**Kick-off: low-profile lifting AMR**

Solar cell plants still push their cassette carts from machine to machine by hand. They want a driverless carrier that drives under a cart, lifts it and takes it to the next machine. We plan 500 a year, at a build cost of no more than €9,000 each.

**The carts.** A loaded cart weighs up to 400 kg. Its centre of mass lies up to 500 mm above its underside and up to 100 mm off centre, in any direction. The underside is 330 mm above the floor. Two pins, 28 mm across and 15 mm long, hang from it 596 mm apart. A cart must settle on them even if the carrier stops 5 mm off. The legs leave a clear space 1000 mm square. The carrier must turn on the spot in there while the lifted cart keeps its heading. A code plate sits under the middle of each cart, and more codes lie on the floor.

**Work.**
- Lift the cart's castors at least 20 mm clear, in under 4 s.
- Turn a loaded cart half round relative to the carrier in under 3 s.
- Drive at 1.5 m/s or more, and stop from top speed within 2 m.
- Run 8 hours on a charge, driving half the time at about 1 m/s, half of that laden.

**Site.** The halls are dry and level, with humps and hollows of up to 10 mm along the carrier's length and sills of up to 4 mm. Splinters and dust from broken cells fall on everything. Service lanes are 700 mm wide. The maintenance lift table takes 150 kg. The existing 48 V charging docks have two contacts 28 mm apart, 141.5 mm above the floor.

**Safety.** ISO 3691-4 applies, including the detection of people. Openings that close on fingers follow ISO 13854, 25 mm. Staff need a stop button at each end.

Processes and suppliers are open.

## Design

The cart sets the height. Its pins end 315 above the floor, so I put the deck's top at 300. The lift's first 30 mm takes up the gap, and a 60 mm stroke then carries the castors 30 clear. The worst load is 400 kg with its centre 860 above the floor, 100 off centre in whichever direction the deck has turned it.

**Grip under a load that moves about**

Two driven wheels on one axle let the carrier turn on the spot, with castors ahead and behind. I want to stop at 1.2 m/s². With about 530 kg laden that takes 530 × 1.2 = 636 N at the tyres. I count on a grip of 0.6 for polyurethane on a dry floor, so the wheels need at least 1060 N on them.

Spring-loaded wheels in a rigid chassis would need that force always, even empty. The empty carrier weighs only about 1.3 kN, so its castors would nearly float. Instead each drive wheel shares a lengthwise rocker with a rear castor, and both front castors share a cross rocker. The wheels' load then grows with the cart.

The pivot's place is the main compromise. The front castors touch at 270 ahead of the axle, the rear ones at 310 behind it. With the side pivots 125 behind the axle, the wheels take 270/395 × 185/310 = 41% of a centred load. With the load 100 forward and the brakes on, moments leave about 1.2 kN on the wheels, so the stop asks a grip just over 0.5. Pivots halfway, at 155, take 32%, and the same stop asks about 0.6, all that I have. Pivots at 100 grip better, but they are the rear edge of the support, and a load 100 behind centre would stand right on it. At 125 that load is still 25 inside. It alone allows pulling away at 9.81 × 25/770 = 0.32 m/s², so I cap the laden ramp at 0.3.

The side rockers swing 3.2° each way, which follows a hump of tan 3.2° × (125 + 185 × 270/580) = 11.8 mm. They are 10 mm S355 plate, laser cut, each with a welded foot for its castor. Rubber springs on the cross rocker bring both front castors into the support when a load leans toward a front corner.

Each wheel is 180 across, with a 1.6 N m servo and a 15:1 reducer. That gives 22 N m rated, 45 peak, and 200 rpm, or 1.9 m/s. The stop asks 636/2 × 0.09 = 29 N m per wheel, within the peak. The two motors lie on the axle line with their ends 80 apart, and the floor camera fits between them.

**Sixty millimetres out of a flat body**

Only 129 mm lie between the chassis pads and the lift frame. Four screw jacks could just fit, but they need four screws, a belt round the wheel motors, and a brake or a self-locking thread that holds the load. The cost aim rules them out. I use one motor with a crank. Its connecting rod turns the rear of two 30 mm hexagon shafts, and a tie rod turns the front one alike. Eight levers, 80 long, and four links raise the frame and keep it level.

Cart and lifted parts weigh about 4.4 kN. At mid-stroke that is 4.4 × 80 = 350 N m on the shafts, and about 4.4 × 29 = 130 N m on the crank. The 150:1 reducer is rated at 300 N m. The motor needs roughly 1.1 N m of its 2.4. The stroke ends at the crank's dead centres, so no torque holds the cart up. All the shaft torque enters through the two drive levers, so their hubs are 72 across against 54, with the hexagon's corners drilled out.

Levers, links and rods are laser-cut S355, bored or broached afterwards. Pins run in dry bushes. Two C45 steel posts centre the frame, and shut-in hard stops lie 0.5 beyond each end.

**A hole through the middle**

The code plate is under the cart's centre, so the turning joint must be hollow. A central shaft would block the camera. I take a bought slewing ring with a bore of 230 and 144 outside teeth. A 24-tooth pinion, a 25:1 angle reducer and a 1.27 N m servo drive it: 1.27 × 25 × 6 = 190 N m before losses, about 160 after, at 120° a second. The camera stays on the frame, and the turning deck carries no wiring.

The deck is 8 mm aluminium plate on a cast pedestal. It weighs about 8 kg, where steel would weigh 23 and leave almost no margin under the 150 kg of the lift table. Two conical sockets open to 42 across, so a 28 mm pin may arrive 7 off.

**Chassis and skin at 500 a year**

The pan carries everything. Milled from plate it starts as a block of about 64 kg, most of it chips. A pressure die of this size is too much tooling for 500 a year. I sand cast it in A356, treated to T6: a 6 mm floor, thicker under the lift and pivots, a 10 mm rim, and keels at least 16 thick from the front rim to the rear shaft. Sand casting asks for draft, blended roots and metal leading to every boss. Pads, rim and pilots are machined from one zero.

The outer shells are PC-ABS mouldings, 3 mm thick, with posts, ribs and laps placed so that few screws show. Small brackets are 2 mm galvanised sheet, cut and bent.

Everything rigid on the lift stays 25 from the covers' edge. A soft rubber lip narrows that gap to 3 against dust and splinters when the lift is down, and yields to a finger.

**Power, leads and sensing**

The battery holds 48 V and 30 Ah. At an estimated average of 130 W, 80% of about 1400 Wh lasts 8.6 h. It sits at the rear, against a solid milled pillar that carries the charging contacts and takes the push of docking.

Two sheet ducts carry the harness past the lift. The deck motor's 8 mm lead follows the stroke in a level half circle of radius 72, clamped at both ends so that no plug flexes. A 38 mm lidar looks forward from the front cover, under the deck. A certified safety scanner would take a large part of the €9,000, so I fit a compact lidar with switching fields and say so below.

**Building and servicing it**

Front axle first, then the lift drive and shafts, lowered in as finished stacks. Each drive unit is built aside and drops onto dowels, so it lifts out upward again once the lift frame, ducts and battery cradle are off. Next come the frame, wheels, ring, electrics, skin and, last, pedestal and deck. Changing the battery is a workshop job, with the lift raised or the deck off.

**Against the brief**

The model that follows doesn't have the changes asked for below yet. Most of them protect people, and it can't be released without them.

- Under the cart: met on a flat floor, 300 high, 15 below the pins. A hump of 10 under the front castors lifts the deck's front edge by 10 × 520/395 = 13, which leaves 2. Can a cart stand in a hollow meanwhile? If so, the deck must sit lower.
- Turning between the legs: met, an 890 circle over the bumpers.
- 700 lane: met, 603 over the bumpers, with the deck square to the body.
- 150 kg: met on paper. I budget 116, and my sum of the parts comes to about 130; to be weighed.
- 400 kg, 100 off centre: by the sums above it stays upright when driving forward with the load ahead or behind. Its stand with the load to one side or toward a corner, and the strength of pan, rockers and linkage, aren't shown and have to be worked out. A hard stop in reverse with the load behind would lift the front castors, so it carries carts forward only. To be load tested.
- Castors 20 clear: met, 30. Pins 5 off: met, 7.
- Lift in 4 s: met by calculation; half a crank turn takes 1.5 s plus ramps. Half turn in 3 s: about 2.4 s at 160 N m, if a loaded cart has some 70 kg m² of inertia; to be tested.
- 1.5 m/s: met, 1.9. Stop in 2 m: 1.9²/2.4 = 1.5 m plus reaction, if the floor gives the grip; to be tested. With the load toward a front corner one wheel carries less: that case has to be calculated, and the ramp eased if the grip falls short.
- Humps of 10: met, 11.8. Sills of 4: a centred load needs nearly all of the 1000 N peak to climb from rest; one well forward or behind needs a rolling start. To be tested. Halted at a sill with such a load, it stays there: can the sills on its routes be ramped?
- 8 hours: not shown. The 8.6 is an estimate for a new battery, to be tested; one worn by a tenth gives 7.7, so the battery must be sized for its wear. Dock contacts: met, 28 apart and 141.5 up. Codes: met, one camera looks down and one up. Stop buttons: met, one at each end.
- Splinters and dust: a slot of 3 stays round the lift when lowered, and a wide gap when raised, and the upward camera's lens always lies open under the deck's hole; to be tested. The bellows asked for below must close the gap, and the lens needs a window that can be wiped.
- ISO 13854: met at the covers' edge, with 25, but missed deeper in. Raised, a gap of 58 stands open all round, and a hand can reach the unguarded linkage. A bellows between the lift and the covers' edge must close it at every height. The rising deck also closes on the cart's underside with no guard. A pressure-sensitive edge round the deck, just below the pad so that pins and cart miss it, must stop and lower the lift if it meets a hand. Whether it acts in time for a finger has to be tested, and how its signal crosses the turning joint worked out.
- ISO 3691-4: missed on detecting people, since the lidar is not certified; the rest is to be assessed. A certified safety scanner must replace it, and the front cover and the parts packed under it must make room for its larger body.
- €9,000: not costed. The single crank and the sand casting serve it, but the safety scanner takes a large part, so the whole sum has to be worked out.

Two more points stay open. The levers' close fit on stock hexagon bar will need hand fitting on many sets, unless closer limits for bar and broach are agreed with the suppliers. And the wheel brakes release only electrically, while a button on the front panel is held, from a reserve in the battery. With the battery dead, a carrier that pins someone could not be pushed away, so a lidded socket beside the buttons takes a hand-held 24 V pack, which comes with the carrier. The pack feeds the safety controller, which opens both wheel brakes while the button is held, and gives 1.3 A for it. Button and socket both sit at the front, so whether a helper reaches them past someone pinned there has to be tested; if not, the rear needs a pair too.

design.py (build123d, millimetres) builds the pieces and their assembly, and ends with product, the parts list, where each made piece names the folder of its shop programs. Its other words: bodies: what moves as one, the first standing still; joins: how the copies of a body hold; joints: a tree, each at 0 in the pose drawn; stops: copies that meet at the end of a range; loops: pins that close a linkage; couples: gears, screws, belts and cables; rolls: how it runs on the floor; springs: their two ends; cables: drawn only; order: each copy with the way it comes from, and how far; show: about six seconds of the product at work; along: threaded on before the wire is fixed; carries: the load of its use; yearly: how many are made in a year; spec: the ratings, loads, sizes and flows of such a product; drives: what moves each axis; tools: tool points with their payload; unit: two parts of one bought reducer or screw. Part 1 of 5:

FILE: design.py
"""Low-profile lifting AMR for 400 kg: two driven wheels and four castors on three rockers, a crank-driven lift, a turning deck.

The front is toward -y. Pieces of the two ends are drawn facing -y, and the rear ones are turned half round.
"""

import math
from functools import cache

from build123d import *


# ---- Outside
HALF_WIDTH, HALF_LENGTH, END_R, CORNER_R = 292, 412, 600, 90
GROUND_GAP, RIM_Z, BAND_TOP, COVER_TOP = 20, 62, 175, 215
WALL, SEAM, BAND_DRAFT, COVER_DRAFT = 3, 0.5, 2, 8
BAND_EDGE_R, BAND_FLANGE = 5, 36
PANEL_HALF, PANEL_TOP, DIP_TOP_HALF, DIP_HALF, DIP_Z = 256, 142, 100, 54, 110
PANEL_INSET, PANEL_LAP, PANEL_CORNER_R, BAND_BEVEL = 3.3, 5, 7, (4, 1.5)
BAND_RIB, BAND_RIB_ANGLES, FINGER_L, FINGER_PLAY = (22, 2.4), (13.5, 19), 7, 0.3
WINDOW, PORT, WINDOW_Z, WINDOW_LAP, GLUE_GAP = (82, 41), (92, 38), 141.5, 4, 0.2
CAMERA_SLOT, CAMERA_Z = (80, 18), 83
BUTTONS = [(-182, 120), (-154, 120), (-182, 94), (-154, 94)]
RELEASE_AT = (-126, 94)  # the socket for a hand-held pack that opens the wheel brakes
LASERS = [(-113, 121), (113, 121)]
BUTTON_D, LASER_D, STOP_D = 16, 12, 16
STOP_AT, STOP_SEAT_D, STOP_RECESS, RECESS_SLOPE = (168, 110), 46, 8, 25
DISPLAY_AT, DISPLAY_SEAT, DISPLAY_WINDOW, DISPLAY_RECESS, DISPLAY_HOLES = (-160, 106), (120, 62), (96, 55), 4, (108, 44)
LIGHT_FROM_Y, LIGHT_TO_X, LIGHT_TOP, LIGHT_DEPTH, LIGHT_WALL = -150, 212, 80, 14, 2.5
COLLAR = [(40, -318), (186, -247), (230, -130), (230, 20)]
COVER_INSET, PLATE_INSET, COVER_EDGE_R, STEP_Y, REAR_WALL_Y, REAR_WALL_R = 7, 11, 8, -76, -322, 30
FRONT_OPENING = [(134, -262), (178, -240), (220, -128), (220, 40)]
REAR_OPENING = [(120, -220), (220, -140), (220, 40)]
SCANNER_Y, SCANNER_D, SCANNER_POCKET, SCANNER_SINK, POCKET_SLOPE = -368, 38, (132, -334), 5, 45
REAR_SCANNER_AT, REAR_SCANNER_H = (82, -350), 32
ARCH_R, ARCH_IN_R, ARCH_RISE, ARCH_X, ARCH_BACK = 110, 98, 6, 298, 270
BUMPER_Z, BUMPER_END_Y, BUMPER_INSET, BUMPER_HEIGHT, BUMPER_OUT, BUMPER_LEAD = 50, -255, 2.4, 22, 12, (-243, 6)
CHANNEL, CHANNEL_WALL, CHANNEL_MOUTH = (5.5, 18), 2, 11
PEDESTAL_R, SHROUD_T, SHROUD_Z, SHROUD_SCREW_ANGLE, CLAMP_ANGLE, CLAMP_Z, CLAMP_SIDE = 193, 1.5, 226, 65, 15, 247, 20
DECK_HALF_WIDTH, DECK_HALF_LENGTH, DECK_CORNER_R, DECK_Z, DECK_T, PAD_T = 280, 395, 70, 290, 8, 2
OPENING_D, DECK_SCREW_R, DECK_SCREWS = 246, 178, 12
DECK_HOLES, DECK_HOLE_D, PAD_HOLE_D = (420, 560), 11, 21
SOCKET_Y, SOCKET_D, SOCKET_RIM_D, LABEL, LABEL_Y = 298, 46, 52, (112, 52), -356
WHEEL_D, WHEEL_W, WHEEL_X, TREAD_T = 180, 40, 300, 8
AXLE_Z = WHEEL_D / 2

# ---- Shop standards
PITCH = {3: 0.5, 4: 0.7, 5: 0.8, 6: 1, 8: 1.25, 10: 1.5}
CLEAR = {3: 3.4, 4: 4.5, 5: 5.5, 6: 6.6, 8: 9, 10: 11}
PLAY, END_PLAY, PRESS, LEAD_IN, SINK = 0.04, 0.2, 0.04, 0.5, 2.24
DOWEL_SLIP = 0.02  # an ISO 2338 m6 dowel is pressed into one piece; the other is reamed so much over, and slips on
BUSH_R, BUSH_CHAMFER = 1.5, 2  # ISO 3547: the radius under a wrapped bush's flange, and the chamfer that clears it
FINGER_GAP = 25  # ISO 13854: from all that is rigid on the lift to the covers' edge, the ducts and the columns' tops
SHEET_T, SHEET_R, PLATE_T, PLATE_R = 2, 2, 10, 12
CAST_STOCK, CAST_FILLET = 4, 3
CIRCLIP = {16: (15.2, 1, 2.2, 3.7), 20: (19, 1.2, 2.6, 4)}  # DIN 471: groove, thickness, width, lugs

# ---- Chassis pan
FLOOR_Z, PAD_Z, RIM_INSET, RIM_T, RIM_DRAFT, CAST_DRAFT, PAD_R = 26, 36, 2, 10, 1.5, 2, 8
BED_Z, BAY_Z, BED_SLOPE, ROOT_R, ROOT_SINK = 33, 31, 60, 4, 0.2  # the floor is thicker under keels, lift and pivots
BED = [(92, -440), (92, -280), (152, -250), (152, -146), (320, -146), (320, 295), (150, 295), (120, 226)]
# The keels run from the front rim to the rear shaft. They are lower and wider in the waist, where the motors lie over them and the wheel wells cut the rim.
KEEL_T, KEEL_XS, KEEL_Z, KEEL_FRONT, KEEL_RAMP = 16, (60, 94), 60, (-245, -180), (-100, -30)
WAIST_Z, WAIST_X, WAIST_TAPER, CROSS_RIB_YS, CROSS_RIB_X = 47, 124, (-50, 30), (-74, 198), 186  # the cross ribs run into the shaft blocks' pads, and feed them
WELL_X, WELL_Y, WHEEL_WELL_X, ROD_DIP = 221, 76, 254, (38, 120)
POSTS, REAR_POSTS, POST_AF = [(264, -170), (264, -265), (82, -377)], [(264, -170), (264, -265), (78, -388)], 8
FRONT_FEET, REAR_FEET, FOOT, FOOT_INSET, FOOT_DRAFT = (58, 200), (62, 232), (18, 3.5), 21, 0.6
ARCH_SCREW, ARCH_BOSS_X = (277, 120), 271
LIGHT_SCREWS = [(271, -205), (251, -329)]  # the corner's boss lies in line with the bumper's screw, which enters its web
LONE_BOSS_R, LONE_WEB = 6, 6  # a lone boss tapers to this web at the outline, which keeps its root at the rim slim
LEDGE_ENDS, LEDGE_INSET, LEDGE_SLOPE = [(182, -128), (212, 270)], 33, 45  # round each corner, from that x to that y, a ledge as thick as the bed feeds the bosses
FEED_PAD, FEED_PAD_AT = (48, 40, 14), (258, -286)  # leads a riser's metal on to the spring's seat
PIVOT_BRIDGE, PIVOT_BRIDGE_AT = (12, 26, 3), (ARCH_BACK, 114)  # joins a pivot's pad to the arch's boss, with no fin of sand between them
FLOOR_BOSS_WALL = 3  # round the thread of a boss on the thin floor, so that it freezes no later than the floor
FLOOR_WINDOW = (96, 60, 16)  # passes the floor camera's field of 120 x 75

# ---- Rockers and drive units
# The springs on the cross rocker (41 kN m/rad) bring both front castors into the support, and the side pivots are its rear edge.
# Each side pivot lies nearer to the drive wheel than to the rear castor, so the wheel takes the larger share, and its grip grows with the load
ROCKER_X, PIVOT_Y, PIVOT_Z, PIVOT_D, KEY_HOLE_D = 240, 125, AXLE_Z, 20, 22
ROCKER_BELLY_Z, ROCKER_TAIL_ZS, FOOT_TAB, TAB_PLAY = 44, (70, 125), 40, 0.2
SIDE_SWING, TOE_SWING, TOE = 3.2, 3.6, (208, 228)  # past its buffer, a rocker's toe lands on the pan with the tyre still clear of the arch
PIVOT_BLOCK, PIVOT_SCREWS, PIVOT_DOWELS, PIVOT_BUSH = (54, 16, 75), 38, 16, (20, 23, 16.5, 30)
PIN_FLANGE, PIN_SCREW_R, PIN_JOURNAL = (62, 8), 23, 18
BUSH_STANDOFF = (PIVOT_BUSH[1] - PIVOT_BUSH[0]) / 2 + END_PLAY
PIVOT_XS = [ROCKER_X - PIN_FLANGE[1] - BUSH_STANDOFF - PIVOT_BLOCK[1] / 2, ROCKER_X + PLATE_T + BUSH_STANDOFF + PIVOT_BLOCK[1] / 2]  # a block on each side of the rocker
CROSS_PIN_Z, AXLE_BLOCK, AXLE_FOOT, AXLE_BOSS, AXLE_SCREWS, AXLE_PAD = 56, (80, 112, 37), 15, 38, (58, 34), (76, 54)
AXLE_SPAN = AXLE_BLOCK[1] + 2 * BUSH_STANDOFF
CASTOR_Y, REAR_CASTOR_X, FRONT_CASTOR_X = 290, 185, 129
CROSS_SWING = 3.5  # a step of 16 between the front castors; the buffers act before the pan's corner can reach the floor
EAR_W, EAR_BELOW_PIN, EAR_FACED_T, EAR_FACE_H, EAR_ROOT_R = 44, 19, 8, 39, 4  # the cross rocker's
CASTOR_H, CASTOR_PLATE, CASTOR_STUDS, CASTOR_D, CASTOR_TRAIL, CASTOR_HOLE_D, CASTOR_STUD_L = 82, 80, 56, 60, 20, 124, 22
# ISO 10069-1, CR: outside, bore, free length; 180 N/mm, 20 of travel. One lies over and one under each end of the cross rocker, and they preload each other
SPRING, SPRING_PRELOAD, SPRING_X, SPRING_ARM_W, SPRING_HOLE_D = (40, 13.5, 50), 5, 238, 44, 20
SPRING_SLEEVE, SPRING_CAP = (8.4, 13), (46, 8)
SPRING_FITTED = SPRING[2] - SPRING_PRELOAD
SPRING_SEAT_Z, SLEEVE_L = CASTOR_H - SPRING_FITTED, 2 * SPRING_FITTED + PLATE_T
BUFFER_D, BUFFER_H, BUFFER_TIP_D, BUFFER_STUD = 20, 8, 16, 8
DRIVE_BUFFER, REAR_BUFFER, CROSS_BUFFER = (205, 0, 30), (245, 248, PAD_Z), (55, -CASTOR_Y, 70)
REDUCER_D, REDUCER_FLANGE, REDUCER_SCREW_R, REDUCER_BACK, REDUCER_OUT = 90, (126, 8), 55, 60, 49
HUB_PILOT_D, HUB_SCREW_R, DRIVE_RATIO = 70, 26, 15
SERVO = {60: (50, 70, 14, 5), 80: (70, 90, 19, 6)}  # by flange: pilot, hole circle, shaft, screw
DRIVE_SERVO, LIFT_SERVO, DECK_SERVO, SERVO_SHAFT, SERVO_FLANGE_T = (60, 140), (80, 135), (60, 135), 30, 8
SERVO_PLUG, BRAKE_PLUG = 36, 54  # from the encoder's end

# ---- Lift
STROKE, SHAFT_Z, FRONT_SHAFT_Y, REAR_SHAFT_Y = 60, 88, -85, 198
HEX_AF, JOURNAL_D, SHAFT_BUSH, THRUST_WASHER = 30, 25, (25, 28, 21.5, 35), (25, 44, 4)
SHAFT_BLOCK, SHAFT_SCREWS, SHAFT_DOWELS = (60, 25, 74), 44, 18
LEVER_L, ARM_L, LINK_L, DRIVE_ARM_LAG = 80, 66, 78, 60
ROD_L, THROW = 79.7, 29  # the dead centres lie 0.2 beyond the stroke, short of the stops: the crank can overrun, and holds the load at the top without torque
LEVER_PLATE, LEVER_T, LINK_T, FORK_GAP, HUB_R, EYE_R, LINK_PIN_D, LINK_BUSH_D = 8, 7.5, 12, 14, 27, 15, 16, 18
DRIVE_HUB_R, CORNER_RELIEF_D, CORNER_RELIEF_R = 36, 4, 16
FORK_W = FORK_GAP + 2 * LEVER_T
LIFT_X, SPACER_TUBE, STACK_PLAY = 160, (40, 2.5), 0.6  # the hexagon is longer than its stack of ground levers and faced spacers, so its shoulders alone set the end play
ROD_X = FORK_W + FORK_GAP - LIFT_X
TIE_X = (LIFT_X + ROD_X) / 2
HEX_HALF = LIFT_X + FORK_W / 2 + STACK_PLAY / 2
SHAFT_BLOCK_X = HEX_HALF + THRUST_WASHER[2] + END_PLAY + (SHAFT_BUSH[1] - SHAFT_BUSH[0] + SHAFT_BLOCK[1]) / 2
SHORT_SPACER, LONG_SPACER = LIFT_X - TIE_X - FORK_W, LIFT_X + TIE_X - FORK_W
LEVER_SWING = math.degrees(math.asin(STROKE / 2 / LEVER_L))
CRANK_Y, CRANK_Z, CRANK_D, CRANK_T, CRANK_PILOT_D, CRANK_SCREW_R, LIFT_RATIO = 105, 96, 92, 16, 24, 30, 150
LIFT_REDUCER_D, LIFT_REDUCER_L, LIFT_FEET, LIFT_FOOT_T, LIFT_INPUT_L = 100, 82, (26, 120), 15, 45
ROD_BEARING = (20, 35, 16, 29)  # GE 20: bore, outside, inner ring's width, sphere
ROD_SEAT_D = ROD_BEARING[1] - 0.01  # M7, for the GE 20 C
FRAME_Z, FRAME_T, FRAME_HOLE_D, FRAME_EDGE_R, FRAME_BORE = 165, 20, 170, 12, (15, 11)
FRAME_TOP = FRAME_Z + FRAME_T
CLEVIS_L, CLEVIS_SCREWS, CLEVIS_DOWELS, CLEVIS_WEB, CLEVIS_R = 40, 22, 18, 12, 5
# The links keep the frame level and the guides only centre it: each short bush lets its post tilt 8 mrad, twice what the linkage's play asks
GUIDE_X, GUIDE_Y, GUIDE_BUSH, GUIDE_PLAY = 158, 58, (20, 23, 10, 0), 0.08
POST_D, POST_SEAT, POST_FLANGE, POST_SCREW_R, POST_SCREW_ANGLES = 20, 4, (46, 10), 16, (-10, 90, 190)
COLUMN_D, COLUMN_CLEAR_D, COLUMN_FOOT, COLUMN_PILOT, COLUMN_SCREW_R, OVERTRAVEL = 36, 22, (60, 10), (30, 3), 24, 0.5
STOP_SCREW_Z, POST_SLOT, GUIDE_TURNS = 106, (6, 3), (-100, 100)  # each stop screw looks through the key hole of a side rocker
PILOT_FLOOR_Z = PAD_Z - COLUMN_PILOT[1] - 1
POST_L = FRAME_Z - PILOT_FLOOR_Z - OVERTRAVEL  # its tip is the lower stop, shut in by the column
LIFT_SENSOR_R, LIFT_SENSOR_ANGLE, LIFT_SENSOR_X, SENSOR_SETTING = 62, 37.5, -128, 2  # a lever's edge reaches each switch 3 before the end of the stroke
SENSOR_D, SENSOR_L, SENSOR_GAP = 8, 30, 1

# ---- Turntable
MODULE, RING_TEETH, PINION_TEETH, BACKLASH, PINION_BEARING, DECK_RATIO = 2.5, 144, 24, 0.15, -65, 25
RING_BORE, RING_RACE_D, RING_TOP_D, RING_H, RING_STEP, TOOTH_W = 230, 284, 346, 30, 5, 22
RING_IN_SCREW_R, RING_OUT_SCREW_R, RING_SINK = 128, 160, 9
RING_DOWEL_SLOT = (10, 8 + PLAY)  # one dowel locates the ring in a hole of the lift frame; the other clocks it in this slot, which points at the hole
RING_TOP = FRAME_TOP + RING_STEP + RING_H
PINION_W, PINION_BORE, KEY, DECK_REDUCER_DROP, DECK_REDUCER_IN = 23, 16, (5, 20, 3, 2.3), 64, 46
PEDESTAL_FLOOR, PEDESTAL_PILOT, PEDESTAL_WALL, PEDESTAL_POST_D, PEDESTAL_RIB, SPOT_FACE = 10, 2, 5, 22, 8, 2
FRAME_NOSE, GUARD_HALF, GUARD_GAP, GUARD_SCREWS = 42, 37, 3.5, 28
APRON_POSTS, APRON_POST_L, LIP_GAP, LIP_LAP = (286, 280), 30, 3, 7
SKIRT_R, SKIRT_H, SKIRT_START, SKIRT_SWEEP = 185.5, 27, -45.5, 330
TRAY_D, TRAY_SCREW_R, ZERO_Z, ZERO_SCREWS = 220, 98, 240, (28, -93)

# ---- Electrics
BATTERY, BATTERY_Y, TERMINAL_BOX, BATTERY_HANDLE = (240, 130, 136), 307, (160, 22, 16), (100, 20, 4)
CRADLE_Z, CRADLE_SCREWS, CRADLE_LIP, BATTERY_PLAY, WING_Z, WING_X, WING_Y, WING_END = 30, (200, 146), (140, 14), 0.7, 172, 250, 175, 316
CRADLE_FRONT_SCREWS = 176  # the front feet go down beside the drive levers
STRAP_Y, STRAP_W, STRAP_H, STRAP_SCREWS, STRAP_PAD, STRAP_PADS = 295, 40, 12, (268, 18), (60, 30, 8), 170
DUCT_X, DUCT_YS, DUCT_Z, DUCT, DUCT_POST_YS, DUCT_TONGUE, DUCT_TIES = 229, (-35, 135), 170, (34, 24), (-88, 85), 14, (45, 4)
MOTOR_CLIP, LOOP_CLIP, CLIP_T, CLIP_W, CLIP_LEG = (14, (213, -120)), (8, (-79, -58)), 1.2, 10, 8  # bundle and post of each clip
LOOP_POST_L, DECK_LEAD_D, DECK_LOOP_R = 60, 8, 72  # the deck motor's cable moves on a radius of 9 diameters
DECK_CLIP_YS, DECK_CLIP_POST_LS = (-103, -137), (105, 20)  # on the pan, under the lift frame
FLOOR_CAMERA_Z, FLOOR_LENS, CAMERA_BRACKET, CAMERA_BRACKET_FEET = 104, (30, 4), (72, -34, 24), (48, -48)  # the lens is 100 above the floor
TRAY_Z, TRAY_Y, TRAY, TRAY_POSTS = 120, -286, (426, 96), (412, 72)
DRIVER, DRIVER_X, DRIVER_Y, DRIVER_ZS, DRIVER_HOLES, DRIVER_FEET = (124, 58, 30), 252, -188, (75, 137), 108, (236, 90)
FRONT_BRACKET_Y, SHELF_Z, FRONT_BRACKET_FEET, SCANNER_HOLES, LINK_Z = -377, 140, (74, -364), (32, 14, 9), 128
CHARGE_Y, CHARGE_HOLES, CHARGE_DEPTH, CONTACT_PITCH = 384, 76, 18, 28
CHARGE_W, CHARGE_FOOT, CHARGE_SINK = 96, (12, 20), (8, 5)
REAR_SCANNER_HOLES, REAR_SCANNER_PLUG = 26, (8, 8)
SPEAKER_AT, SPEAKER_HOLES, SPEAKER_Z, SPEAKER_RIM_T, VENT_D, CONVERTER_AT = (-186, -205), 42, 30, 1.5, 8.5, (0, -150)
POWER_BOARD, POWER_BOARD_AT, IO_BOARD, IO_BOARD_AT = (90, 120), (200, 242), (100, 80), (-150, TRAY_Y)
BOARD_T, BOARD_EDGE, BOARD_RISE, BOARD_CORNER_R = 1.6, 5, 6, 3
POWER_IN_Y, POWER_OUT_XS, POWER_LOGIC_PLUGS = -12, (-24, -8, 8, 24), [(-34, 24), (-34, 40)]
PRECHARGE_PLUG = (39, 36)
IO_PLUGS = {
    "right light": (-32, -33), "buttons": (-12, -33), "right laser": (5, -33), "left laser": (15, -33), "left light": (28, -33),
    "supply": (-31, 33), "lift down": (-16, 33), "lift up": (-3, 33), "deck zero": (10, 33), "controller": (43, -19), "safety": (42, -2), "switch": (43, 14),
}  # fmt: skip
# Boxed units: length between their two screw ears, width, height; then place and turn
UNITS = {
    "Controller": ((140, 84, 38), (0, TRAY_Y, TRAY_Z + SHEET_T), 0),
    "Safety controller": ((64, 58, 24), (115, TRAY_Y, TRAY_Z + SHEET_T), 90),
    "Network switch": ((64, 50, 22), (172, TRAY_Y, TRAY_Z + SHEET_T), 90),
    "Router": ((76, 52, 24), (-198, 288, WING_Z + SHEET_T), 0),
    "Contactor": ((50, 44, 36), (-190, 222, WING_Z + SHEET_T), 90),
    "Converter": ((76, 54, 24), (*CONVERTER_AT, PAD_Z), 90),
    "Brake resistor": ((90, 30, 20), (124, -153, PAD_Z), 90),
    "Floor camera": ((44, 44, 26), (0, 0, FLOOR_CAMERA_Z), 0),
}
EAR_OUT, EAR_T = 6, 2
COVER_POST_L, TRAY_POST_L, DUCT_POST_L = BAND_TOP - WALL - RIM_Z, TRAY_Z - PAD_Z, DUCT_Z - PAD_Z

UP, DOWN = (Align.CENTER, Align.CENTER, Align.MIN), (Align.CENTER, Align.CENTER, Align.MAX)
X, Y, Z = Vector(1, 0, 0), Vector(0, 1, 0), Vector(0, 0, 1)
HALF_TURN = Rot(0, 0, 180)
ENDS = [Location(), HALF_TURN]


# ---------------------------------------------------------------- Geometry worked out from the sizes
def tan(angle):
    return math.tan(math.radians(angle))


def polar(r, angle, centre=(0, 0)):
    return centre[0] + r * math.cos(math.radians(angle)), centre[1] + r * math.sin(math.radians(angle))


def circle_of(r, count, start=0):
    return [polar(r, start + 360 * k / count) for k in range(count)]


def grid(dx, dy, centre=(0, 0)):
    """The corners of a rectangle; a side of 0 gives two points."""
    return list(dict.fromkeys((centre[0] + i * dx / 2, centre[1] + j * dy / 2) for i in (-1, 1) for j in (-1, 1)))


def both_sides(points):
    return [(side * p[0], *p[1:]) for side in (-1, 1) for p in points]


def symmetric(points):
    """An outline from its right half."""
    return [*points, *[(-x, y) for x, y in reversed(points)]]


def turned(points):
    return [(-x, -y) for x, y in points]


def direction(a, b):
    return math.degrees(math.atan2(b[1] - a[1], b[0] - a[0]))


def at(origin, z_dir=Z, x_dir=None):
    """A place whose z axis points along z_dir."""
    return Plane(origin, x_dir=x_dir, z_dir=z_dir).location


def across(x, point, angle=0):
    """A place at (y, z) = point whose z axis points along +x, turned by angle from +y toward +z."""
    return at((x, *point), X, Y) * Rot(0, 0, angle)


def end_y(x, inset):
    """Where the front of the body's outline lies, at x."""
    return END_R - HALF_LENGTH - math.sqrt((END_R - inset) ** 2 - x * x)


def lean(z):
    """How far the band has leant inward at that height."""
    return (z - RIM_Z) * tan(BAND_DRAFT)


def on_panel(x, z, sink=0):
    """A place on the end panel's face, or sunk into it; its z axis points out."""
    inset = PANEL_INSET + lean(z)
    out = Vector(x, end_y(x, inset) - END_R + HALF_LENGTH, 0).normalized()
    return at(Vector(x, end_y(x, inset), z) - out * sink, out + Z * (0 if sink else tan(BAND_DRAFT)), Z.cross(out))


CORNER_X = HALF_WIDTH - CORNER_R
CORNER_Y = end_y(CORNER_X, CORNER_R)
END_ANGLE = math.degrees(math.asin(CORNER_X / (END_R - CORNER_R)))

# Lift linkage as (y, z), lowered
FRONT_SHAFT, REAR_SHAFT, CRANK = (FRONT_SHAFT_Y, SHAFT_Z), (REAR_SHAFT_Y, SHAFT_Z), (CRANK_Y, CRANK_Z)
LEVER_ANGLE = 180 + LEVER_SWING
ARM_ANGLE, DRIVE_ANGLE = LEVER_ANGLE - 90, LEVER_ANGLE - DRIVE_ARM_LAG
TIPS = [polar(LEVER_L, LEVER_ANGLE, shaft) for shaft in (FRONT_SHAFT, REAR_SHAFT)]
HEADS = [(y, z + LINK_L) for y, z in TIPS]
TIE_ENDS = [polar(ARM_L, ARM_ANGLE, shaft) for shaft in (FRONT_SHAFT, REAR_SHAFT)]
ROD_END = polar(LEVER_L, DRIVE_ANGLE, REAR_SHAFT)
ROD_REACH = math.dist(CRANK, ROD_END)
CRANK_ANGLE = direction(CRANK, ROD_END) + math.degrees(math.acos((THROW**2 + ROD_REACH**2 - ROD_L**2) / (2 * THROW * ROD_REACH)))
CRANK_PIN = polar(THROW, CRANK_ANGLE, CRANK)
CRANK_COLLAR = -ROD_X - ROD_BEARING[2] / 2 - LIFT_REDUCER_L - CRANK_T
CLEVIS_RISE = FRAME_Z - HEADS[0][1]
COLUMN_H = FRAME_Z - POST_FLANGE[1] - FINGER_GAP - OVERTRAVEL - PAD_Z
CHARGE_T = CHARGE_Y - BATTERY_Y - BATTERY[1] / 2 - BATTERY_PLAY
PINION_AT = polar(MODULE * (RING_TEETH + PINION_TEETH) / 2, PINION_BEARING)
LIFT_SENSORS = [polar(LIFT_SENSOR_R, 180 + side * LIFT_SENSOR_ANGLE, FRONT_SHAFT) for side in (1, -1)]
DECK_PLUG_X = PINION_AT[0] - DECK_REDUCER_IN - DECK_SERVO[1] + SERVO_PLUG
DECK_LOOP_XS = (DECK_PLUG_X - 2 * DECK_LOOP_R, DECK_PLUG_X)

# Hole patterns
REDUCER_SCREWS = circle_of(REDUCER_SCREW_R, 8, 22.5)
HUB_SCREWS, HUB_JACKS = circle_of(HUB_SCREW_R, 8, 22.5), circle_of(HUB_SCREW_R - 8, 2)
PIN_SCREWS = circle_of(PIN_SCREW_R, 3, 90)
CRANK_SCREWS = circle_of(CRANK_SCREW_R, 6)[1:]
COLUMN_SCREW_ANGLES = (90, 210, 330)
COLUMN_SCREWS = [polar(COLUMN_SCREW_R, a) for a in COLUMN_SCREW_ANGLES]
RING_IN_SCREWS, RING_OUT_SCREWS, RING_DOWELS = circle_of(RING_IN_SCREW_R, 8, 22.5), circle_of(RING_OUT_SCREW_R, 8, 22.5), circle_of(RING_IN_SCREW_R, 2)
DECK_SCREW_POINTS = circle_of(DECK_SCREW_R, DECK_SCREWS)
CLAMP_ANGLES = [end + side * CLAMP_ANGLE for end in (90, 270) for side in (-1, 1)]
SHROUD_SCREW_ANGLES = [SHROUD_SCREW_ANGLE, SHROUD_SCREW_ANGLE + 180]
CLEVISES = both_sides([(LIFT_X, y) for y, _ in HEADS])
CLEVIS_SCREW_POINTS = [p for c in CLEVISES for p in grid(0, CLEVIS_SCREWS, c)]
CLEVIS_DOWEL_POINTS = [p for c in CLEVISES for p in grid(CLEVIS_DOWELS, 0, c)]
GUIDES = both_sides([(GUIDE_X, GUIDE_Y)])
POST_SCREWS = [polar(POST_SCREW_R, a) for a in POST_SCREW_ANGLES]
POST_SCREW_POINTS = [polar(POST_SCREW_R, a + turn, guide) for guide, turn in zip(GUIDES, GUIDE_TURNS) for a in POST_SCREW_ANGLES]
DECK_REDUCER_SCREWS = circle_of(SERVO[60][1] / 2, 4, 45)
TRAY_SCREWS, ZERO_SCREW_POINTS, UP_CAMERA_SCREWS = circle_of(TRAY_SCREW_R, 4, 45), grid(ZERO_SCREWS[0], 0, (0, ZERO_SCREWS[1])), grid(32, 32)
PIVOT_BLOCKS = [(side * x, PIVOT_Y) for side in (1, -1) for x in PIVOT_XS]
PIVOT_SCREW_POINTS, AXLE_SCREW_POINTS = [p for b in PIVOT_BLOCKS for p in grid(0, PIVOT_SCREWS, b)], grid(*AXLE_SCREWS, (0, -CASTOR_Y))
PIVOT_DOWEL_POINTS = [p for b in PIVOT_BLOCKS for p in grid(0, PIVOT_DOWELS, b)] + grid(AXLE_SCREWS[0], 0, (0, -CASTOR_Y))
SPRING_POINTS = both_sides([(SPRING_X, -CASTOR_Y)])
SHAFT_BLOCKS = [p for y in (FRONT_SHAFT_Y, REAR_SHAFT_Y) for p in both_sides([(SHAFT_BLOCK_X, y)])]
SHAFT_SCREW_POINTS = [p for b in SHAFT_BLOCKS for p in grid(0, SHAFT_SCREWS, b)]
SHAFT_DOWEL_POINTS = [p for b in SHAFT_BLOCKS for p in grid(0, SHAFT_DOWELS, b)]
COLUMN_SCREW_POINTS = [polar(COLUMN_SCREW_R, a + turn, guide) for guide, turn in zip(GUIDES, GUIDE_TURNS) for a in COLUMN_SCREW_ANGLES]
LIFT_FOOT_X = [-(k + 0.5) * LIFT_FEET[0] for k in range(3)]
LIFT_FOOT_POINTS = [p for x in LIFT_FOOT_X for p in grid(0, LIFT_FEET[1], (x, CRANK_Y))]
CASTORS = [*both_sides([(REAR_CASTOR_X, CASTOR_Y)]), *both_sides([(FRONT_CASTOR_X, -CASTOR_Y)])]
BUFFERS = both_sides([DRIVE_BUFFER, REAR_BUFFER, CROSS_BUFFER])
POST_POINTS = [*both_sides(POSTS), *turned(both_sides(REAR_POSTS))]
FRONT_FOOT_POINTS, REAR_FOOT_POINTS = [both_sides([(x, end_y(x, FOOT_INSET)) for x in xs]) for xs in (FRONT_FEET, REAR_FEET)]
ARCH_SCREW_POINTS = grid(2 * ARCH_SCREW[0], 2 * ARCH_SCREW[1])
TRAY_POST_POINTS = grid(*TRAY_POSTS, (0, TRAY_Y))
DRIVER_FOOT_POINTS = both_sides(grid(0, DRIVER_FEET[1], (DRIVER_FEET[0], DRIVER_Y)))
FRONT_BRACKET_POINTS = grid(FRONT_BRACKET_FEET[0], 0, (0, FRONT_BRACKET_FEET[1]))
LIFT_SENSOR_FEET = grid(0, 32, (LIFT_SENSOR_X + 12, LIFT_SENSORS[0][0]))
CRADLE_FEET = both_sides([(CRADLE_FRONT_SCREWS / 2, -CRADLE_SCREWS[1] / 2), (CRADLE_SCREWS[0] / 2, CRADLE_SCREWS[1] / 2)])
CRADLE_POINTS = [(x, BATTERY_Y + y) for x, y in CRADLE_FEET]
STRAP_POINTS = grid(*STRAP_SCREWS, (0, STRAP_Y))
CHARGE_FOOT_POINTS = grid(CHARGE_HOLES, 0, (0, CHARGE_Y + CHARGE_FOOT[0] / 2))
CAMERA_FOOT_POINTS = grid(CAMERA_BRACKET_FEET[0], 0, (0, CAMERA_BRACKET_FEET[1]))
DUCT_POST_POINTS, CLIP_POST_POINTS = both_sides([(DUCT_X, y) for y in DUCT_POST_YS]), both_sides([MOTOR_CLIP[1]])
DECK_CLIP_POINTS = [(x - DECK_LEAD_D / 2 - CLIP_LEG, y) for x, y in zip(DECK_LOOP_XS, DECK_CLIP_YS)]
SPEAKER_POINTS, SPEAKER_VENTS = grid(SPEAKER_HOLES, SPEAKER_HOLES, SPEAKER_AT), [SPEAKER_AT, *[polar(13, a, SPEAKER_AT) for a in range(0, 360, 60)]]
SCANNER_POINTS = grid(*SCANNER_HOLES[:2], (0, SCANNER_HOLES[2]))
DEPTH_CAMERA_POINTS, LINK_POINTS = grid(45, 0), grid(30, 0)


def unit_screws(*names):
    """Where the two ears of each boxed unit are screwed down."""
    return [polar(side * (UNITS[n][0][0] / 2 + EAR_OUT), UNITS[n][2], UNITS[n][1]) for n in names for side in (-1, 1)]


def board_screws(size, centre=(0, 0)):
    return grid(size[0] - 2 * BOARD_EDGE, size[1] - 2 * BOARD_EDGE, centre)


def bumper_screws(inset):
    """Seven places along the front bumper's channel; z points out."""
    arc = [(polar(END_R - inset, a, (0, END_R - HALF_LENGTH)), a) for a in (-103, -90, -77)]
    corner = [(polar(CORNER_R - inset, -90 + side * 45, (side * CORNER_X, CORNER_Y)), -90 + side * 45) for side in (-1, 1)]
    ends = [((side * (HALF_WIDTH - inset), BUMPER_END_Y - 9), 90 - side * 90) for side in (-1, 1)]
    return [at((*p, BUMPER_Z), polar(1, a)) for p, a in arc + corner + ends]


LEAD_HOLES = [end * at((HALF_WIDTH - RIM_INSET, BUMPER_LEAD[0], BUMPER_Z), X) for end in ENDS]
# Tapped holes of the pan: points, face, thread, depth (None: through)
PAN_TAPS = [
    ([*AXLE_SCREW_POINTS, *LIFT_FOOT_POINTS], PAD_Z, 10, None),
    ([*PIVOT_SCREW_POINTS, *SHAFT_SCREW_POINTS], PAD_Z, 8, None),
    (SPRING_POINTS, SPRING_SEAT_Z, 8, None),
    ([*COLUMN_SCREW_POINTS, *CHARGE_FOOT_POINTS, *both_sides([REAR_BUFFER[:2]])], PAD_Z, 6, None),
    (both_sides([DRIVE_BUFFER[:2]]), DRIVE_BUFFER[2], 6, None),
    (both_sides([CROSS_BUFFER[:2]]), CROSS_BUFFER[2], 6, 12),
    ([*CAMERA_FOOT_POINTS, *DRIVER_FOOT_POINTS, *FRONT_BRACKET_POINTS, *LIFT_SENSOR_FEET], PAD_Z, 5, None),
    (CRADLE_POINTS, CRADLE_Z, 5, None),
    ([*TRAY_POST_POINTS, *DUCT_POST_POINTS, *CLIP_POST_POINTS, DECK_CLIP_POINTS[0], *unit_screws("Converter", "Brake resistor")], PAD_Z, 4, None),
    ([LOOP_CLIP[1]], TRAY_Z - LOOP_POST_L, 4, 10),
    ([*POST_POINTS, *FRONT_FOOT_POINTS, *turned(REAR_FOOT_POINTS), *ARCH_SCREW_POINTS], RIM_Z, 4, 11),
    (SPEAKER_POINTS, SPEAKER_Z, 3, None),
    (both_sides(LIGHT_SCREWS), RIM_Z, 3, 8),
]
PAN_DOWELS = [(PIVOT_DOWEL_POINTS, 8), (SHAFT_DOWEL_POINTS, 6)]
DOWEL_DEPTH, DOWEL_HOLE, DOWEL_L = 10, 10.5, 20  # their holes are blind
# Machined pads: middle, width, length, top, corner radius
PAN_SEATS = [
    *[(p, PIVOT_XS[1] - PIVOT_XS[0] + PIVOT_BLOCK[1] + 2, PIVOT_BLOCK[0] + 4, PAD_Z, PAD_R) for p in both_sides([(sum(PIVOT_XS) / 2, PIVOT_Y)])],
    *[(p, 2 * PLATE_T, REAR_BUFFER[1] - PIVOT_Y, PAD_Z, PAD_R) for p in both_sides([(ROCKER_X + PLATE_T / 2, (PIVOT_Y + REAR_BUFFER[1]) / 2)])],  # under the toes; fed from the pivots' pads
    *[(p, SPRING_CAP[0], SPRING_CAP[0], SPRING_SEAT_Z, SPRING_CAP[0] / 2) for p in SPRING_POINTS],
    ((0, -CASTOR_Y), *AXLE_PAD, PAD_Z, PAD_R),
    ((0, CHARGE_Y + (CHARGE_FOOT[0] - CHARGE_T) / 2), CHARGE_W, CHARGE_T + CHARGE_FOOT[0], PAD_Z, PAD_R),
    *[(b, SHAFT_BLOCK[1] + 3, SHAFT_BLOCK[0] + 4, PAD_Z, PAD_R) for b in SHAFT_BLOCKS],
    *[(g, COLUMN_FOOT[0] + 2, COLUMN_FOOT[0] + 2, PAD_Z, COLUMN_FOOT[0] / 2 + 1) for g in GUIDES],
    *[(p, 3 * LIFT_FEET[0] + 4, 24, PAD_Z, PAD_R) for p in grid(0, LIFT_FEET[1], (LIFT_FOOT_X[1], CRANK_Y))],
    *[((x, y), BUFFER_D, BUFFER_D, z, BUFFER_D / 2) for x, y, z in BUFFERS],
]
BOSS_TAPS = [(p, z, d) for points, z, d, _ in PAN_TAPS if d <= 5 and z < RIM_Z for p in points]
PAN_BOSSES = [(p, 2 * PAD_R, 2 * PAD_R, z, PAD_R) for p, z, _ in BOSS_TAPS]
# Bosses of the rim that stand close together are cast as one, with no fin of sand between them
JOINED_BOSSES = [[POSTS[2], FRONT_FOOT_POINTS[2]], turned([REAR_POSTS[2], REAR_FOOT_POINTS[2]])]
RIM_BOSSES = [[(side * x, y) for x, y in points] for points in JOINED_BOSSES for side in (-1, 1)]
LONE_BOSSES = both_sides([POSTS[0], *LIGHT_SCREWS, FRONT_FOOT_POINTS[3], *turned([*REAR_POSTS[:2], REAR_FOOT_POINTS[3]])])
RISER_BOSSES = both_sides([POSTS[1]])  # each carries a riser, and is its neck


# ---------------------------------------------------------------- Features that many pieces share
def rod(d, z0, z1, mode=Mode.ADD):
    with Locations((0, 0, min(z0, z1))):
        Cylinder(d / 2, abs(z1 - z0), align=UP, mode=mode)


def block(x0, x1, y0, y1, z0, z1, mode=Mode.ADD):
    with Locations(((x0 + x1) / 2, (y0 + y1) / 2, (z0 + z1) / 2)):
        Box(abs(x1 - x0), abs(y1 - y0), abs(z1 - z0), mode=mode)


def holes(points, z, d, depth):
    """Plain holes down from height z."""
    with Locations(*[(*p, z) for p in points]):
        Cylinder(d / 2, depth, align=DOWN, mode=Mode.SUBTRACT)


def tapped(points, z, d, depth):
    """Blind threads down from height z, drilled three pitches deeper."""
    holes(points, z, d, depth)
    holes(points, z, d - PITCH[d], depth + 3 * PITCH[d])


def thread_core(d, depth, blind=True):
    """The room of a tapped hole, down from the origin."""
    with BuildPart() as core:
        rod(d, 0, -depth)
        if blind:
            rod(d - PITCH[d], 0, -depth - 3 * PITCH[d])
    return core.part


def countersink(points, z, d):
    """The seat of an ISO 10642 head, with its clearance hole's chamfer."""
    with Locations(*[(*p, z + LEAD_IN) for p in points]):
        Cone(CLEAR[d] / 2, SINK * d / 2 + LEAD_IN, (SINK * d - CLEAR[d]) / 2 + LEAD_IN, align=DOWN, mode=Mode.SUBTRACT)


def lead_in(points, z, d, way=1, size=LEAD_IN):
    """The chamfer at the mouth of a bore that opens upward (1) or downward (-1)."""
    with Locations(*[at((*p, z), Z * way) for p in points]):
        Cone(d / 2 - size, d / 2 + size, 2 * size, align=DOWN, mode=Mode.SUBTRACT)


def shape(points, r=0):
    """A polygon, its corners rounded by r."""
    with BuildSketch() as sketch:
        area = sum(a[0] * b[1] - a[1] * b[0] for a, b in zip(points, [*points[1:], points[0]]))
        Polygon(*(points if area > 0 else points[::-1]), align=None)
        if r:
            fillet(sketch.vertices(), r)
    return sketch.sketch


def rounded(width, length, r):
    with BuildSketch() as sketch:
        if 2 * r >= max(width, length):
            Circle(r)
        elif 2 * r >= min(width, length):
            SlotOverall(max(width, length), 2 * r, rotation=90 * (length > width))
        else:
            RectangleRounded(width, length, r)
    return sketch.sketch

def revolved(profile):
    """Adds the solid of a half section given as (diameter, z)."""
    revolve(Plane.XZ * shape([(d / 2, z) for d, z in profile]), Axis.Z)


def drafted(sketch, z0, z1, draft, mode=Mode.ADD):
    """The sketch at z0, narrowing toward z1."""
    face = Pos(0, 0, z0) * sketch.face()
    if face.normal_at().Z * (z1 - z0) < 0:
        face = -face
    return extrude(face, abs(z1 - z0), taper=draft, mode=mode)


def bent(path, t=SHEET_T, r=SHEET_R):
    """The section of a sheet with square bends: it follows the path and lies to the left of it."""
    ways = [(Vector(b) - Vector(a)).normalized() for a, b in zip(path, path[1:])]
    left = [Z.cross(w) * t for w in ways]
    other = [Vector(p) + shift for p, shift in zip(path, [left[0], *[a + b for a, b in zip(left, left[1:])], left[-1]])]
    with BuildSketch() as sketch:
        add(shape([*path, *[(p.X, p.Y) for p in reversed(other)]]))
        for k, (a, b) in enumerate(zip(ways, ways[1:]), 1):
            for corner, inside in ((Vector(path[k]), a.cross(b).Z < 0), (other[k], a.cross(b).Z > 0)):
                fillet(sketch.vertices().sort_by_distance(corner)[0], r if inside else r + t)
    return sketch.sketch


def along_x(section, x0, x1, mode=Mode.ADD):
    """Extrudes a section drawn as (y, z)."""
    return extrude(Plane.YZ.offset(x0) * section, x1 - x0, dir=X, mode=mode)


def along_y(section, y0, y1, mode=Mode.ADD):
    """Extrudes a section drawn as (x, z)."""
    return extrude(Plane.XZ.offset(-y0) * section, y1 - y0, dir=Y, mode=mode)


def two_eyes(r0, r1, length):
    """The outline round two eyes, the first at the origin and the second on +x."""
    side = math.degrees(math.acos((r0 - r1) / length))
    with BuildSketch() as sketch:
        with BuildLine():
            ThreePointArc(polar(r0, side), (-r0, 0), polar(r0, -side))
            Line(polar(r0, -side), polar(r1, -side, (length, 0)))
            ThreePointArc(polar(r1, -side, (length, 0)), (length + r1, 0), polar(r1, side, (length, 0)))
            Line(polar(r1, side, (length, 0)), polar(r0, side))
        make_face()
    return sketch.sketch


def gear_outline(teeth):
    """Involute teeth of 20 degrees, one of them on +x."""
    pitch = MODULE * teeth / 2
    base, root, tip = pitch * math.cos(math.radians(20)), pitch - 1.25 * MODULE, pitch + MODULE

    def half_tooth(r):
        involute = lambda radius: math.tan(a := math.acos(min(base / radius, 1))) - a
        return math.degrees((math.pi * MODULE - BACKLASH) / (4 * pitch) + involute(pitch) - involute(r))

    start, step, edges = max(base, root), 360 / teeth, []
    for k in range(teeth):
        point = lambda r, side, turn=k * step: polar(r, turn + side * half_tooth(r))
        for side in (-1, 1):
            edges.append(Edge.make_three_point_arc(point(start, side), point(pitch - 0.1 * MODULE, side), point(tip, side)))
            if start > root:
                edges.append(Edge.make_line(point(root, side), point(start, side)))
        edges += [Edge.make_line(point(tip, -1), point(tip, 1)), Edge.make_line(point(root, 1), point(root, -1, (k + 1) * step))]
    face = Face(Wire(edges))
    return face if face.normal_at().Z > 0 else -face


@cache
def outline(inset=0, half_width=HALF_WIDTH, half_length=HALF_LENGTH, corner_r=CORNER_R):
    """The body in plan: straight sides, arched ends and round corners."""
    x, y = half_width - inset, half_length - inset
    shoulder = y - END_R + inset + math.sqrt((END_R - inset) ** 2 - x * x)
    with BuildSketch() as sketch:
        with BuildLine():
            for s in (1, -1):
                ThreePointArc((-s * x, -s * shoulder), (0, -s * y), (s * x, -s * shoulder))
                Line((s * x, -s * shoulder), (s * x, s * shoulder))
        make_face()
        fillet(sketch.vertices(), corner_r - inset)
    return sketch.sketch


def mound(sketch, z0, z1, draft, edge_r=0):
    """A drafted solid with a rounded top edge."""
    with BuildPart() as body:
        drafted(sketch, z0, z1, draft)
        if edge_r:
            fillet(body.edges().group_by(Axis.Z)[-1], edge_r)
    return body.part


def skin(inset, z0, z1, edge_r=0):
    """The solid inside a face that leans like the band."""
    return mound(outline(inset + lean(z0)), z0, z1, BAND_DRAFT, edge_r)


def inward(points, by):
    """A polygon, counter-clockwise, with every side moved inward."""
    sides = [Z.cross((Vector(b) - Vector(a)).normalized()) for a, b in zip(points, [*points[1:], points[0]])]
    moved = [Vector(p) + (a + b) * (by / (1 + a.dot(b))) for p, a, b in zip(points, [sides[-1], *sides], sides)]
    return [(p.X, p.Y) for p in moved]


# ---------------------------------------------------------------- Chassis pan
def boss(plan, z0, z1):
    """A drafted solid whose root is blended into the floor at z0; plan is its top."""
    box, tall, z0 = plan.bounding_box(), max(z1, z0 + 2 * ROOT_R), z0 - ROOT_SINK
    with BuildPart() as body:
        drafted(offset(plan, (tall - z0) * tan(CAST_DRAFT), mode=Mode.PRIVATE), z0, tall, CAST_DRAFT)
        block(box.min.X - 20, box.max.X + 20, box.min.Y - 20, box.max.Y + 20, z0 - 1, z0)
        fillet(body.faces().filter_by(Plane.XY).sort_by(Axis.Z)[1].inner_wires()[0].edges(), ROOT_R)
        block(box.min.X - 20, box.max.X + 20, box.min.Y - 20, box.max.Y + 20, z0, z1, Mode.INTERSECT)
    return body.part


def bay(plan, top, floor):
    """The room that the sand takes between walls, blended into the floor."""
    with BuildPart() as room:
        drafted(plan, top, floor, CAST_DRAFT)
        fillet(room.edges().group_by(Axis.Z)[0], ROOT_R)
    return room.part


@cache
def inside_rim():
    """The room inside the rim, round the bosses that stand against it."""
    beyond = lambda p: tuple(outline().wire().closest_points(Vertex(*p, 0))[0])[:2]
    with BuildSketch() as plan:
        add(room := outline(RIM_INSET + RIM_T - (RIM_Z + CAST_STOCK - FLOOR_Z) * tan(CAST_DRAFT)))
        for points in RIM_BOSSES:
            offset(shape([*points, beyond(points[-1]), beyond(points[0])]), PAD_R, mode=Mode.SUBTRACT)
        with Locations(*both_sides([(HALF_WIDTH, 0)])):  # for the wheel arches' screws
            RectangleRounded(2 * (HALF_WIDTH - ARCH_BOSS_X), 2 * (ARCH_SCREW[1] + PAD_R), CAST_FILLET, mode=Mode.SUBTRACT)
        for p in RISER_BOSSES:
            SlotCenterPoint(beyond(p), p, 2 * PAD_R, mode=Mode.SUBTRACT)
        for p in LONE_BOSSES:
            add(Pos(p) * Rot(0, 0, direction(p, beyond(p))) * two_eyes(LONE_BOSS_R, LONE_WEB / 2, math.dist(p, beyond(p))), mode=Mode.SUBTRACT)
        fillet([v for v in plan.vertices() if room.wire().distance_to(v) < 0.01 < min(v.distance_to(corner) for corner in room.vertices())], ROOT_R + 2)
    return plan.sketch


def ledges():
    """The ledges at the foot of the rim, blended into rim and bosses."""
    over, banks = bay(inside_rim(), RIM_Z + CAST_STOCK, BED_Z), []
    for x, y in both_sides(LEDGE_ENDS):
        far_x, far_y = math.copysign(HALF_LENGTH, x), math.copysign(HALF_LENGTH, y)
        plan = shape([(x, y), (far_x, y), (far_x, far_y), (x, far_y)]) - outline(LEDGE_INSET)
        banks.append(mound(plan, FLOOR_Z, BED_Z + ROOT_R + 1, LEDGE_SLOPE) - over)
    return banks


@cache
def keel_plan():
    """The outer keels branch off the inner ones behind the front castors. From the front shaft on each pair runs as one, and the right pair gives way to the lift reducer."""
    (inner, outer), (front, rear), (fork, knee), half = KEEL_XS, CROSS_RIB_YS, KEEL_FRONT, KEEL_T / 2
    field = lambda x0, x1, y0, y1: [(x0, y0), (x1, y0), (x1, y1), (x0, y1)]
    branch = [(inner - half, fork), (inner + half, fork), (outer + half, knee), (outer + half, front), (outer - half, front), (outer - half, knee)]
    bend = (-LIFT_REDUCER_L - 1, WAIST_TAPER[1])
    with BuildSketch() as plan:
        add([shape(field(-CROSS_RIB_X, CROSS_RIB_X, y - half, y + half)) for y in CROSS_RIB_YS])
        add([shape([(side * x, y) for x, y in points]) for points in (field(inner - half, inner + half, end_y(inner, RIM_T + 4), front), branch) for side in (-1, 1)])
        add(shape([(inner - half, front), (WAIST_X, front), (WAIST_X, CRANK_Y), (outer + half, rear), (outer - half, rear), (inner - half, CRANK_Y)]))
        add(shape([(half - inner, front), (-WAIST_X, front), (-WAIST_X, rear), (bend[0], rear), bend, (half - inner, WAIST_TAPER[0])]))
        corners = [v for v in plan.vertices() if v.distance_to(bend) > 1]
        fillet(plan.vertices().sort_by_distance(Vector(bend))[0], 60)
        fillet([plan.vertices().sort_by_distance(v)[0] for v in corners], ROOT_R + 2)
    return plan.sketch


def keels():
    with BuildPart() as ribs:
        add(boss(Face(keel_plan().face().outer_wire()), BED_Z, KEEL_Z))
        with BuildSketch(Plane.YZ) as waist:
            add(shape([(KEEL_RAMP[0], KEEL_Z), (KEEL_RAMP[1], WAIST_Z), (HALF_LENGTH, WAIST_Z), (HALF_LENGTH, KEEL_Z)]))
            fillet(waist.vertices().sort_by_distance((KEEL_RAMP[1], WAIST_Z, 0))[0], 100)
        extrude(amount=HALF_WIDTH, both=True, mode=Mode.SUBTRACT)
        for side in (-1, 1):
            along_y(shape([(side * WAIST_X, KEEL_Z + 1), (side * (CROSS_RIB_X + 1), PAD_Z + 2), (side * (CROSS_RIB_X + 1), KEEL_Z + 1)]), -HALF_LENGTH, HALF_LENGTH, Mode.SUBTRACT)
        with BuildPart(mode=Mode.SUBTRACT) as dip:  # under the connecting rod
            with Locations(across(ROD_X + LINK_T, (CRANK_Y, ROD_DIP[0] + ROD_DIP[1]))):
                rod(2 * ROD_DIP[1], 0, -3 * LINK_T)
            fillet(dip.edges().group_by(Axis.X)[-1], WAIST_Z - ROD_DIP[0] + 2)
    return ribs.part


def pan_casting(stock=0):
    """The pan as it is cast, with stock on the faces that are milled. It parts at the top of the floor."""
    rim_top, bed = RIM_Z + stock, mound(shape(symmetric(BED), 14), FLOOR_Z, BED_Z, BED_SLOPE)
    bays = [Face(wire) for wire in keel_plan().face().inner_wires()]
    levels = [*[(plan, BAY_Z) for plan in bays], (bed.faces().sort_by(Axis.Z)[-1], BED_Z)]
    floor_at = lambda p: next((z for plan, z in levels if plan.face().is_inside((*p, plan.center().Z))), FLOOR_Z)
    bosses = [(p, 2 * r, 2 * r, z, r) for p, z, d in BOSS_TAPS for r in [d / 2 + FLOOR_BOSS_WALL if floor_at(p) == FLOOR_Z else PAD_R]]
    with BuildPart() as pan:
        drafted(outline(RIM_INSET), FLOOR_Z, GROUND_GAP, 30)
        drafted(outline(RIM_INSET), FLOOR_Z, rim_top, RIM_DRAFT)
        add(bay(inside_rim(), RIM_Z + CAST_STOCK, FLOOR_Z) - bed - ledges(), mode=Mode.SUBTRACT)
        add(keels())
        add([bay(plan, KEEL_Z, BAY_Z) for plan in bays], mode=Mode.SUBTRACT)
        features = [boss(Pos(p) * rounded(w, l, r), floor_at(p), z + stock) for p, w, l, z, r in PAN_SEATS + bosses if z > floor_at(p)]
        features += [boss(Pos(p) * rounded(*FEED_PAD), FLOOR_Z, PAD_Z) for p in both_sides([FEED_PAD_AT])]
        features += [mound(Pos(p) * rounded(*PIVOT_BRIDGE), FLOOR_Z, PAD_Z + CAST_STOCK, CAST_DRAFT) for p in both_sides([PIVOT_BRIDGE_AT])]
        for p in grid(ARCH_X + ARCH_BACK, 2 * ARCH_IN_R + 10):  # the feet of the wheel arches
            foot = Pos(p) * rounded(ARCH_X - ARCH_BACK, 16, 3)
            features += [mound(foot, FLOOR_Z, rim_top, RIM_DRAFT), mound(foot, FLOOR_Z, GROUND_GAP, 20)]
        add(features)
        grow = 50 * tan(RIM_DRAFT)
        openings = [((side * (x + 50), 0), 100, 2 * y, 10) for side in (-1, 1) for x, y in ((WELL_X, WELL_Y), (WHEEL_WELL_X, ARCH_IN_R))]
        openings += [(p, CASTOR_HOLE_D, CASTOR_HOLE_D, CASTOR_HOLE_D / 2) for p in CASTORS] + [((0, 0), *FLOOR_WINDOW)]
        add([mound(Pos(p) * rounded(w + 2 * grow, l + 2 * grow, r + grow), FLOOR_Z + way * 50, FLOOR_Z, RIM_DRAFT) for p, w, l, r in openings for way in (-1, 1)], mode=Mode.SUBTRACT)
    return pan.part


@cache
def make_pan():
    spot_faces = [Solid.extrude((Pos(*p, z) * rounded(w + 2, l + 2, r + 1)).face(), Z * 40) for p, w, l, z, r in PAN_SEATS + PAN_BOSSES]
    threads = [Pos(*p, z) * core for points, z, d, depth in PAN_TAPS for core in [thread_core(d, depth or z - GROUND_GAP, depth)] for p in points]
    threads += [end * p * thread_core(3, 11) for end in ENDS for p in bumper_screws(RIM_INSET)]
    threads += [p * thread_core(BUMPER_LEAD[1], RIM_T + 2, False) for p in LEAD_HOLES]  # plain, for the bumpers' leads
    bores = [(p, d, PAD_Z - DOWEL_HOLE) for points, d in PAN_DOWELS for p in points]
    bores += [(p, VENT_D, GROUND_GAP) for p in SPEAKER_VENTS] + [(p, COLUMN_PILOT[0], PILOT_FLOOR_Z) for p in GUIDES]
    with BuildPart() as pan:
        add(pan_casting())
        add(spot_faces + threads + [Pos(*p, z) * Solid.make_cylinder(d / 2, PAD_Z - z) for p, d, z in bores], mode=Mode.SUBTRACT)
    return pan.part


# ---------------------------------------------------------------- White bands, dark panels and top covers
def arch_outline(r):
    """The wheel arch as (y, z): a half circle on two legs that spread."""
    spread = 2
    foot = r / math.cos(math.radians(spread)) + (AXLE_Z - GROUND_GAP) * tan(spread)
    with BuildSketch() as sketch:
        with BuildLine():
            right, left = polar(r, spread, (0, AXLE_Z)), polar(r, 180 - spread, (0, AXLE_Z))
            ThreePointArc(right, (0, AXLE_Z + r), left)
            Polyline(left, (-foot, GROUND_GAP), (foot, GROUND_GAP), right)
        make_face()
    return sketch.sketch


def panel_opening(lap=0):
    """The dark field of an end as (x, z)."""
    return [(PANEL_HALF + lap + 1, RIM_Z - 10), (PANEL_HALF + lap - 1, PANEL_TOP + lap), (DIP_TOP_HALF - lap / 2, PANEL_TOP + lap), (DIP_HALF - lap / 2, DIP_Z + lap)]


def band_window(size):
    """The way of the slide that forms the window in the dip."""
    return Plane.XZ.offset(HALF_LENGTH + 40).location * Pos(0, WINDOW_Z) * mound(rounded(size[0] + 1.5, size[1] + 1.5, 5), 0, -60, 1)


@cache
def band_outside(front):
    with BuildPart() as body:
        add(skin(0, RIM_Z + SEAM, BAND_TOP, BAND_EDGE_R))
        along_x(shape([(-45, 0), (-52, COVER_TOP), (500, COVER_TOP), (500, 0)]), -400, 400, Mode.SUBTRACT)
        if front:
            half, depth = SCANNER_POCKET[0] / 2 + WALL + SEAM, SCANNER_SINK + SEAM
            along_y(shape(symmetric([(half + way * depth * tan(POCKET_SLOPE), BAND_TOP + way * depth) for way in (-1, 1)])), -450, -300, Mode.SUBTRACT)
    return body.part


@cache
def band_room():
    return skin(WALL, RIM_Z - 5, BAND_TOP - WALL, BAND_EDGE_R - WALL)


def band_rib():
    """Hangs from the top flange; its finger backs the end panel's upper edge."""
    (length, t), top, slot = BAND_RIB, BAND_TOP - WALL + 0.2, PANEL_TOP + PANEL_LAP + 1
    start, back, tip = lean(slot) + WALL - 0.5, lean(slot) + PANEL_INSET + WALL + FINGER_PLAY, slot - FINGER_L
    with BuildPart() as rib:
        along_y(shape(symmetric([(t / 2 - (top - tip) * tan(FOOT_DRAFT), tip), (t / 2, top)])), -HALF_LENGTH, -HALF_LENGTH + 2 * length)
        along_x(Pos(-HALF_LENGTH, 0) * shape([(start, top), (start, slot), (back, slot), (back + 1, tip), (back + length / 2, tip), (start + length, top)]), -t, t, Mode.INTERSECT)
    return rib.part


def band(front):
    with BuildPart() as piece:
        add(band_outside(front))
        along_y(shape(symmetric(panel_opening()), PANEL_CORNER_R), -450, -300, Mode.SUBTRACT)
        chamfer([e for e in piece.edges(Select.NEW) if e.bounding_box().max.Y < -310], *BAND_BEVEL)
        add(band_room(), mode=Mode.SUBTRACT)
        drafted(outline(BAND_FLANGE), BAND_TOP - WALL - 1, BAND_TOP + 1, BAND_DRAFT, Mode.SUBTRACT)
        along_x(arch_outline(ARCH_R + SEAM), -400, 400, Mode.SUBTRACT)
        add(band_window(WINDOW if front else PORT), mode=Mode.SUBTRACT)
        holes(both_sides(POSTS if front else REAR_POSTS), BAND_TOP, CLEAR[5], WALL)
        arc_axis = Axis((0, END_R - HALF_LENGTH, 0), Z)
        add([band_rib().rotate(arc_axis, side * angle) for side in (-1, 1) for angle in BAND_RIB_ANGLES])
        if front:
            along_x(shape([(LIGHT_FROM_Y + 2, RIM_Z - 10), (LIGHT_FROM_Y + SEAM, LIGHT_TOP + SEAM), (-450, LIGHT_TOP + SEAM), (-450, RIM_Z - 10)]), -400, 400, Mode.SUBTRACT)
    return piece.part


@cache
def make_front_band():
    return band(True)


@cache
def make_rear_band():
    return band(False)
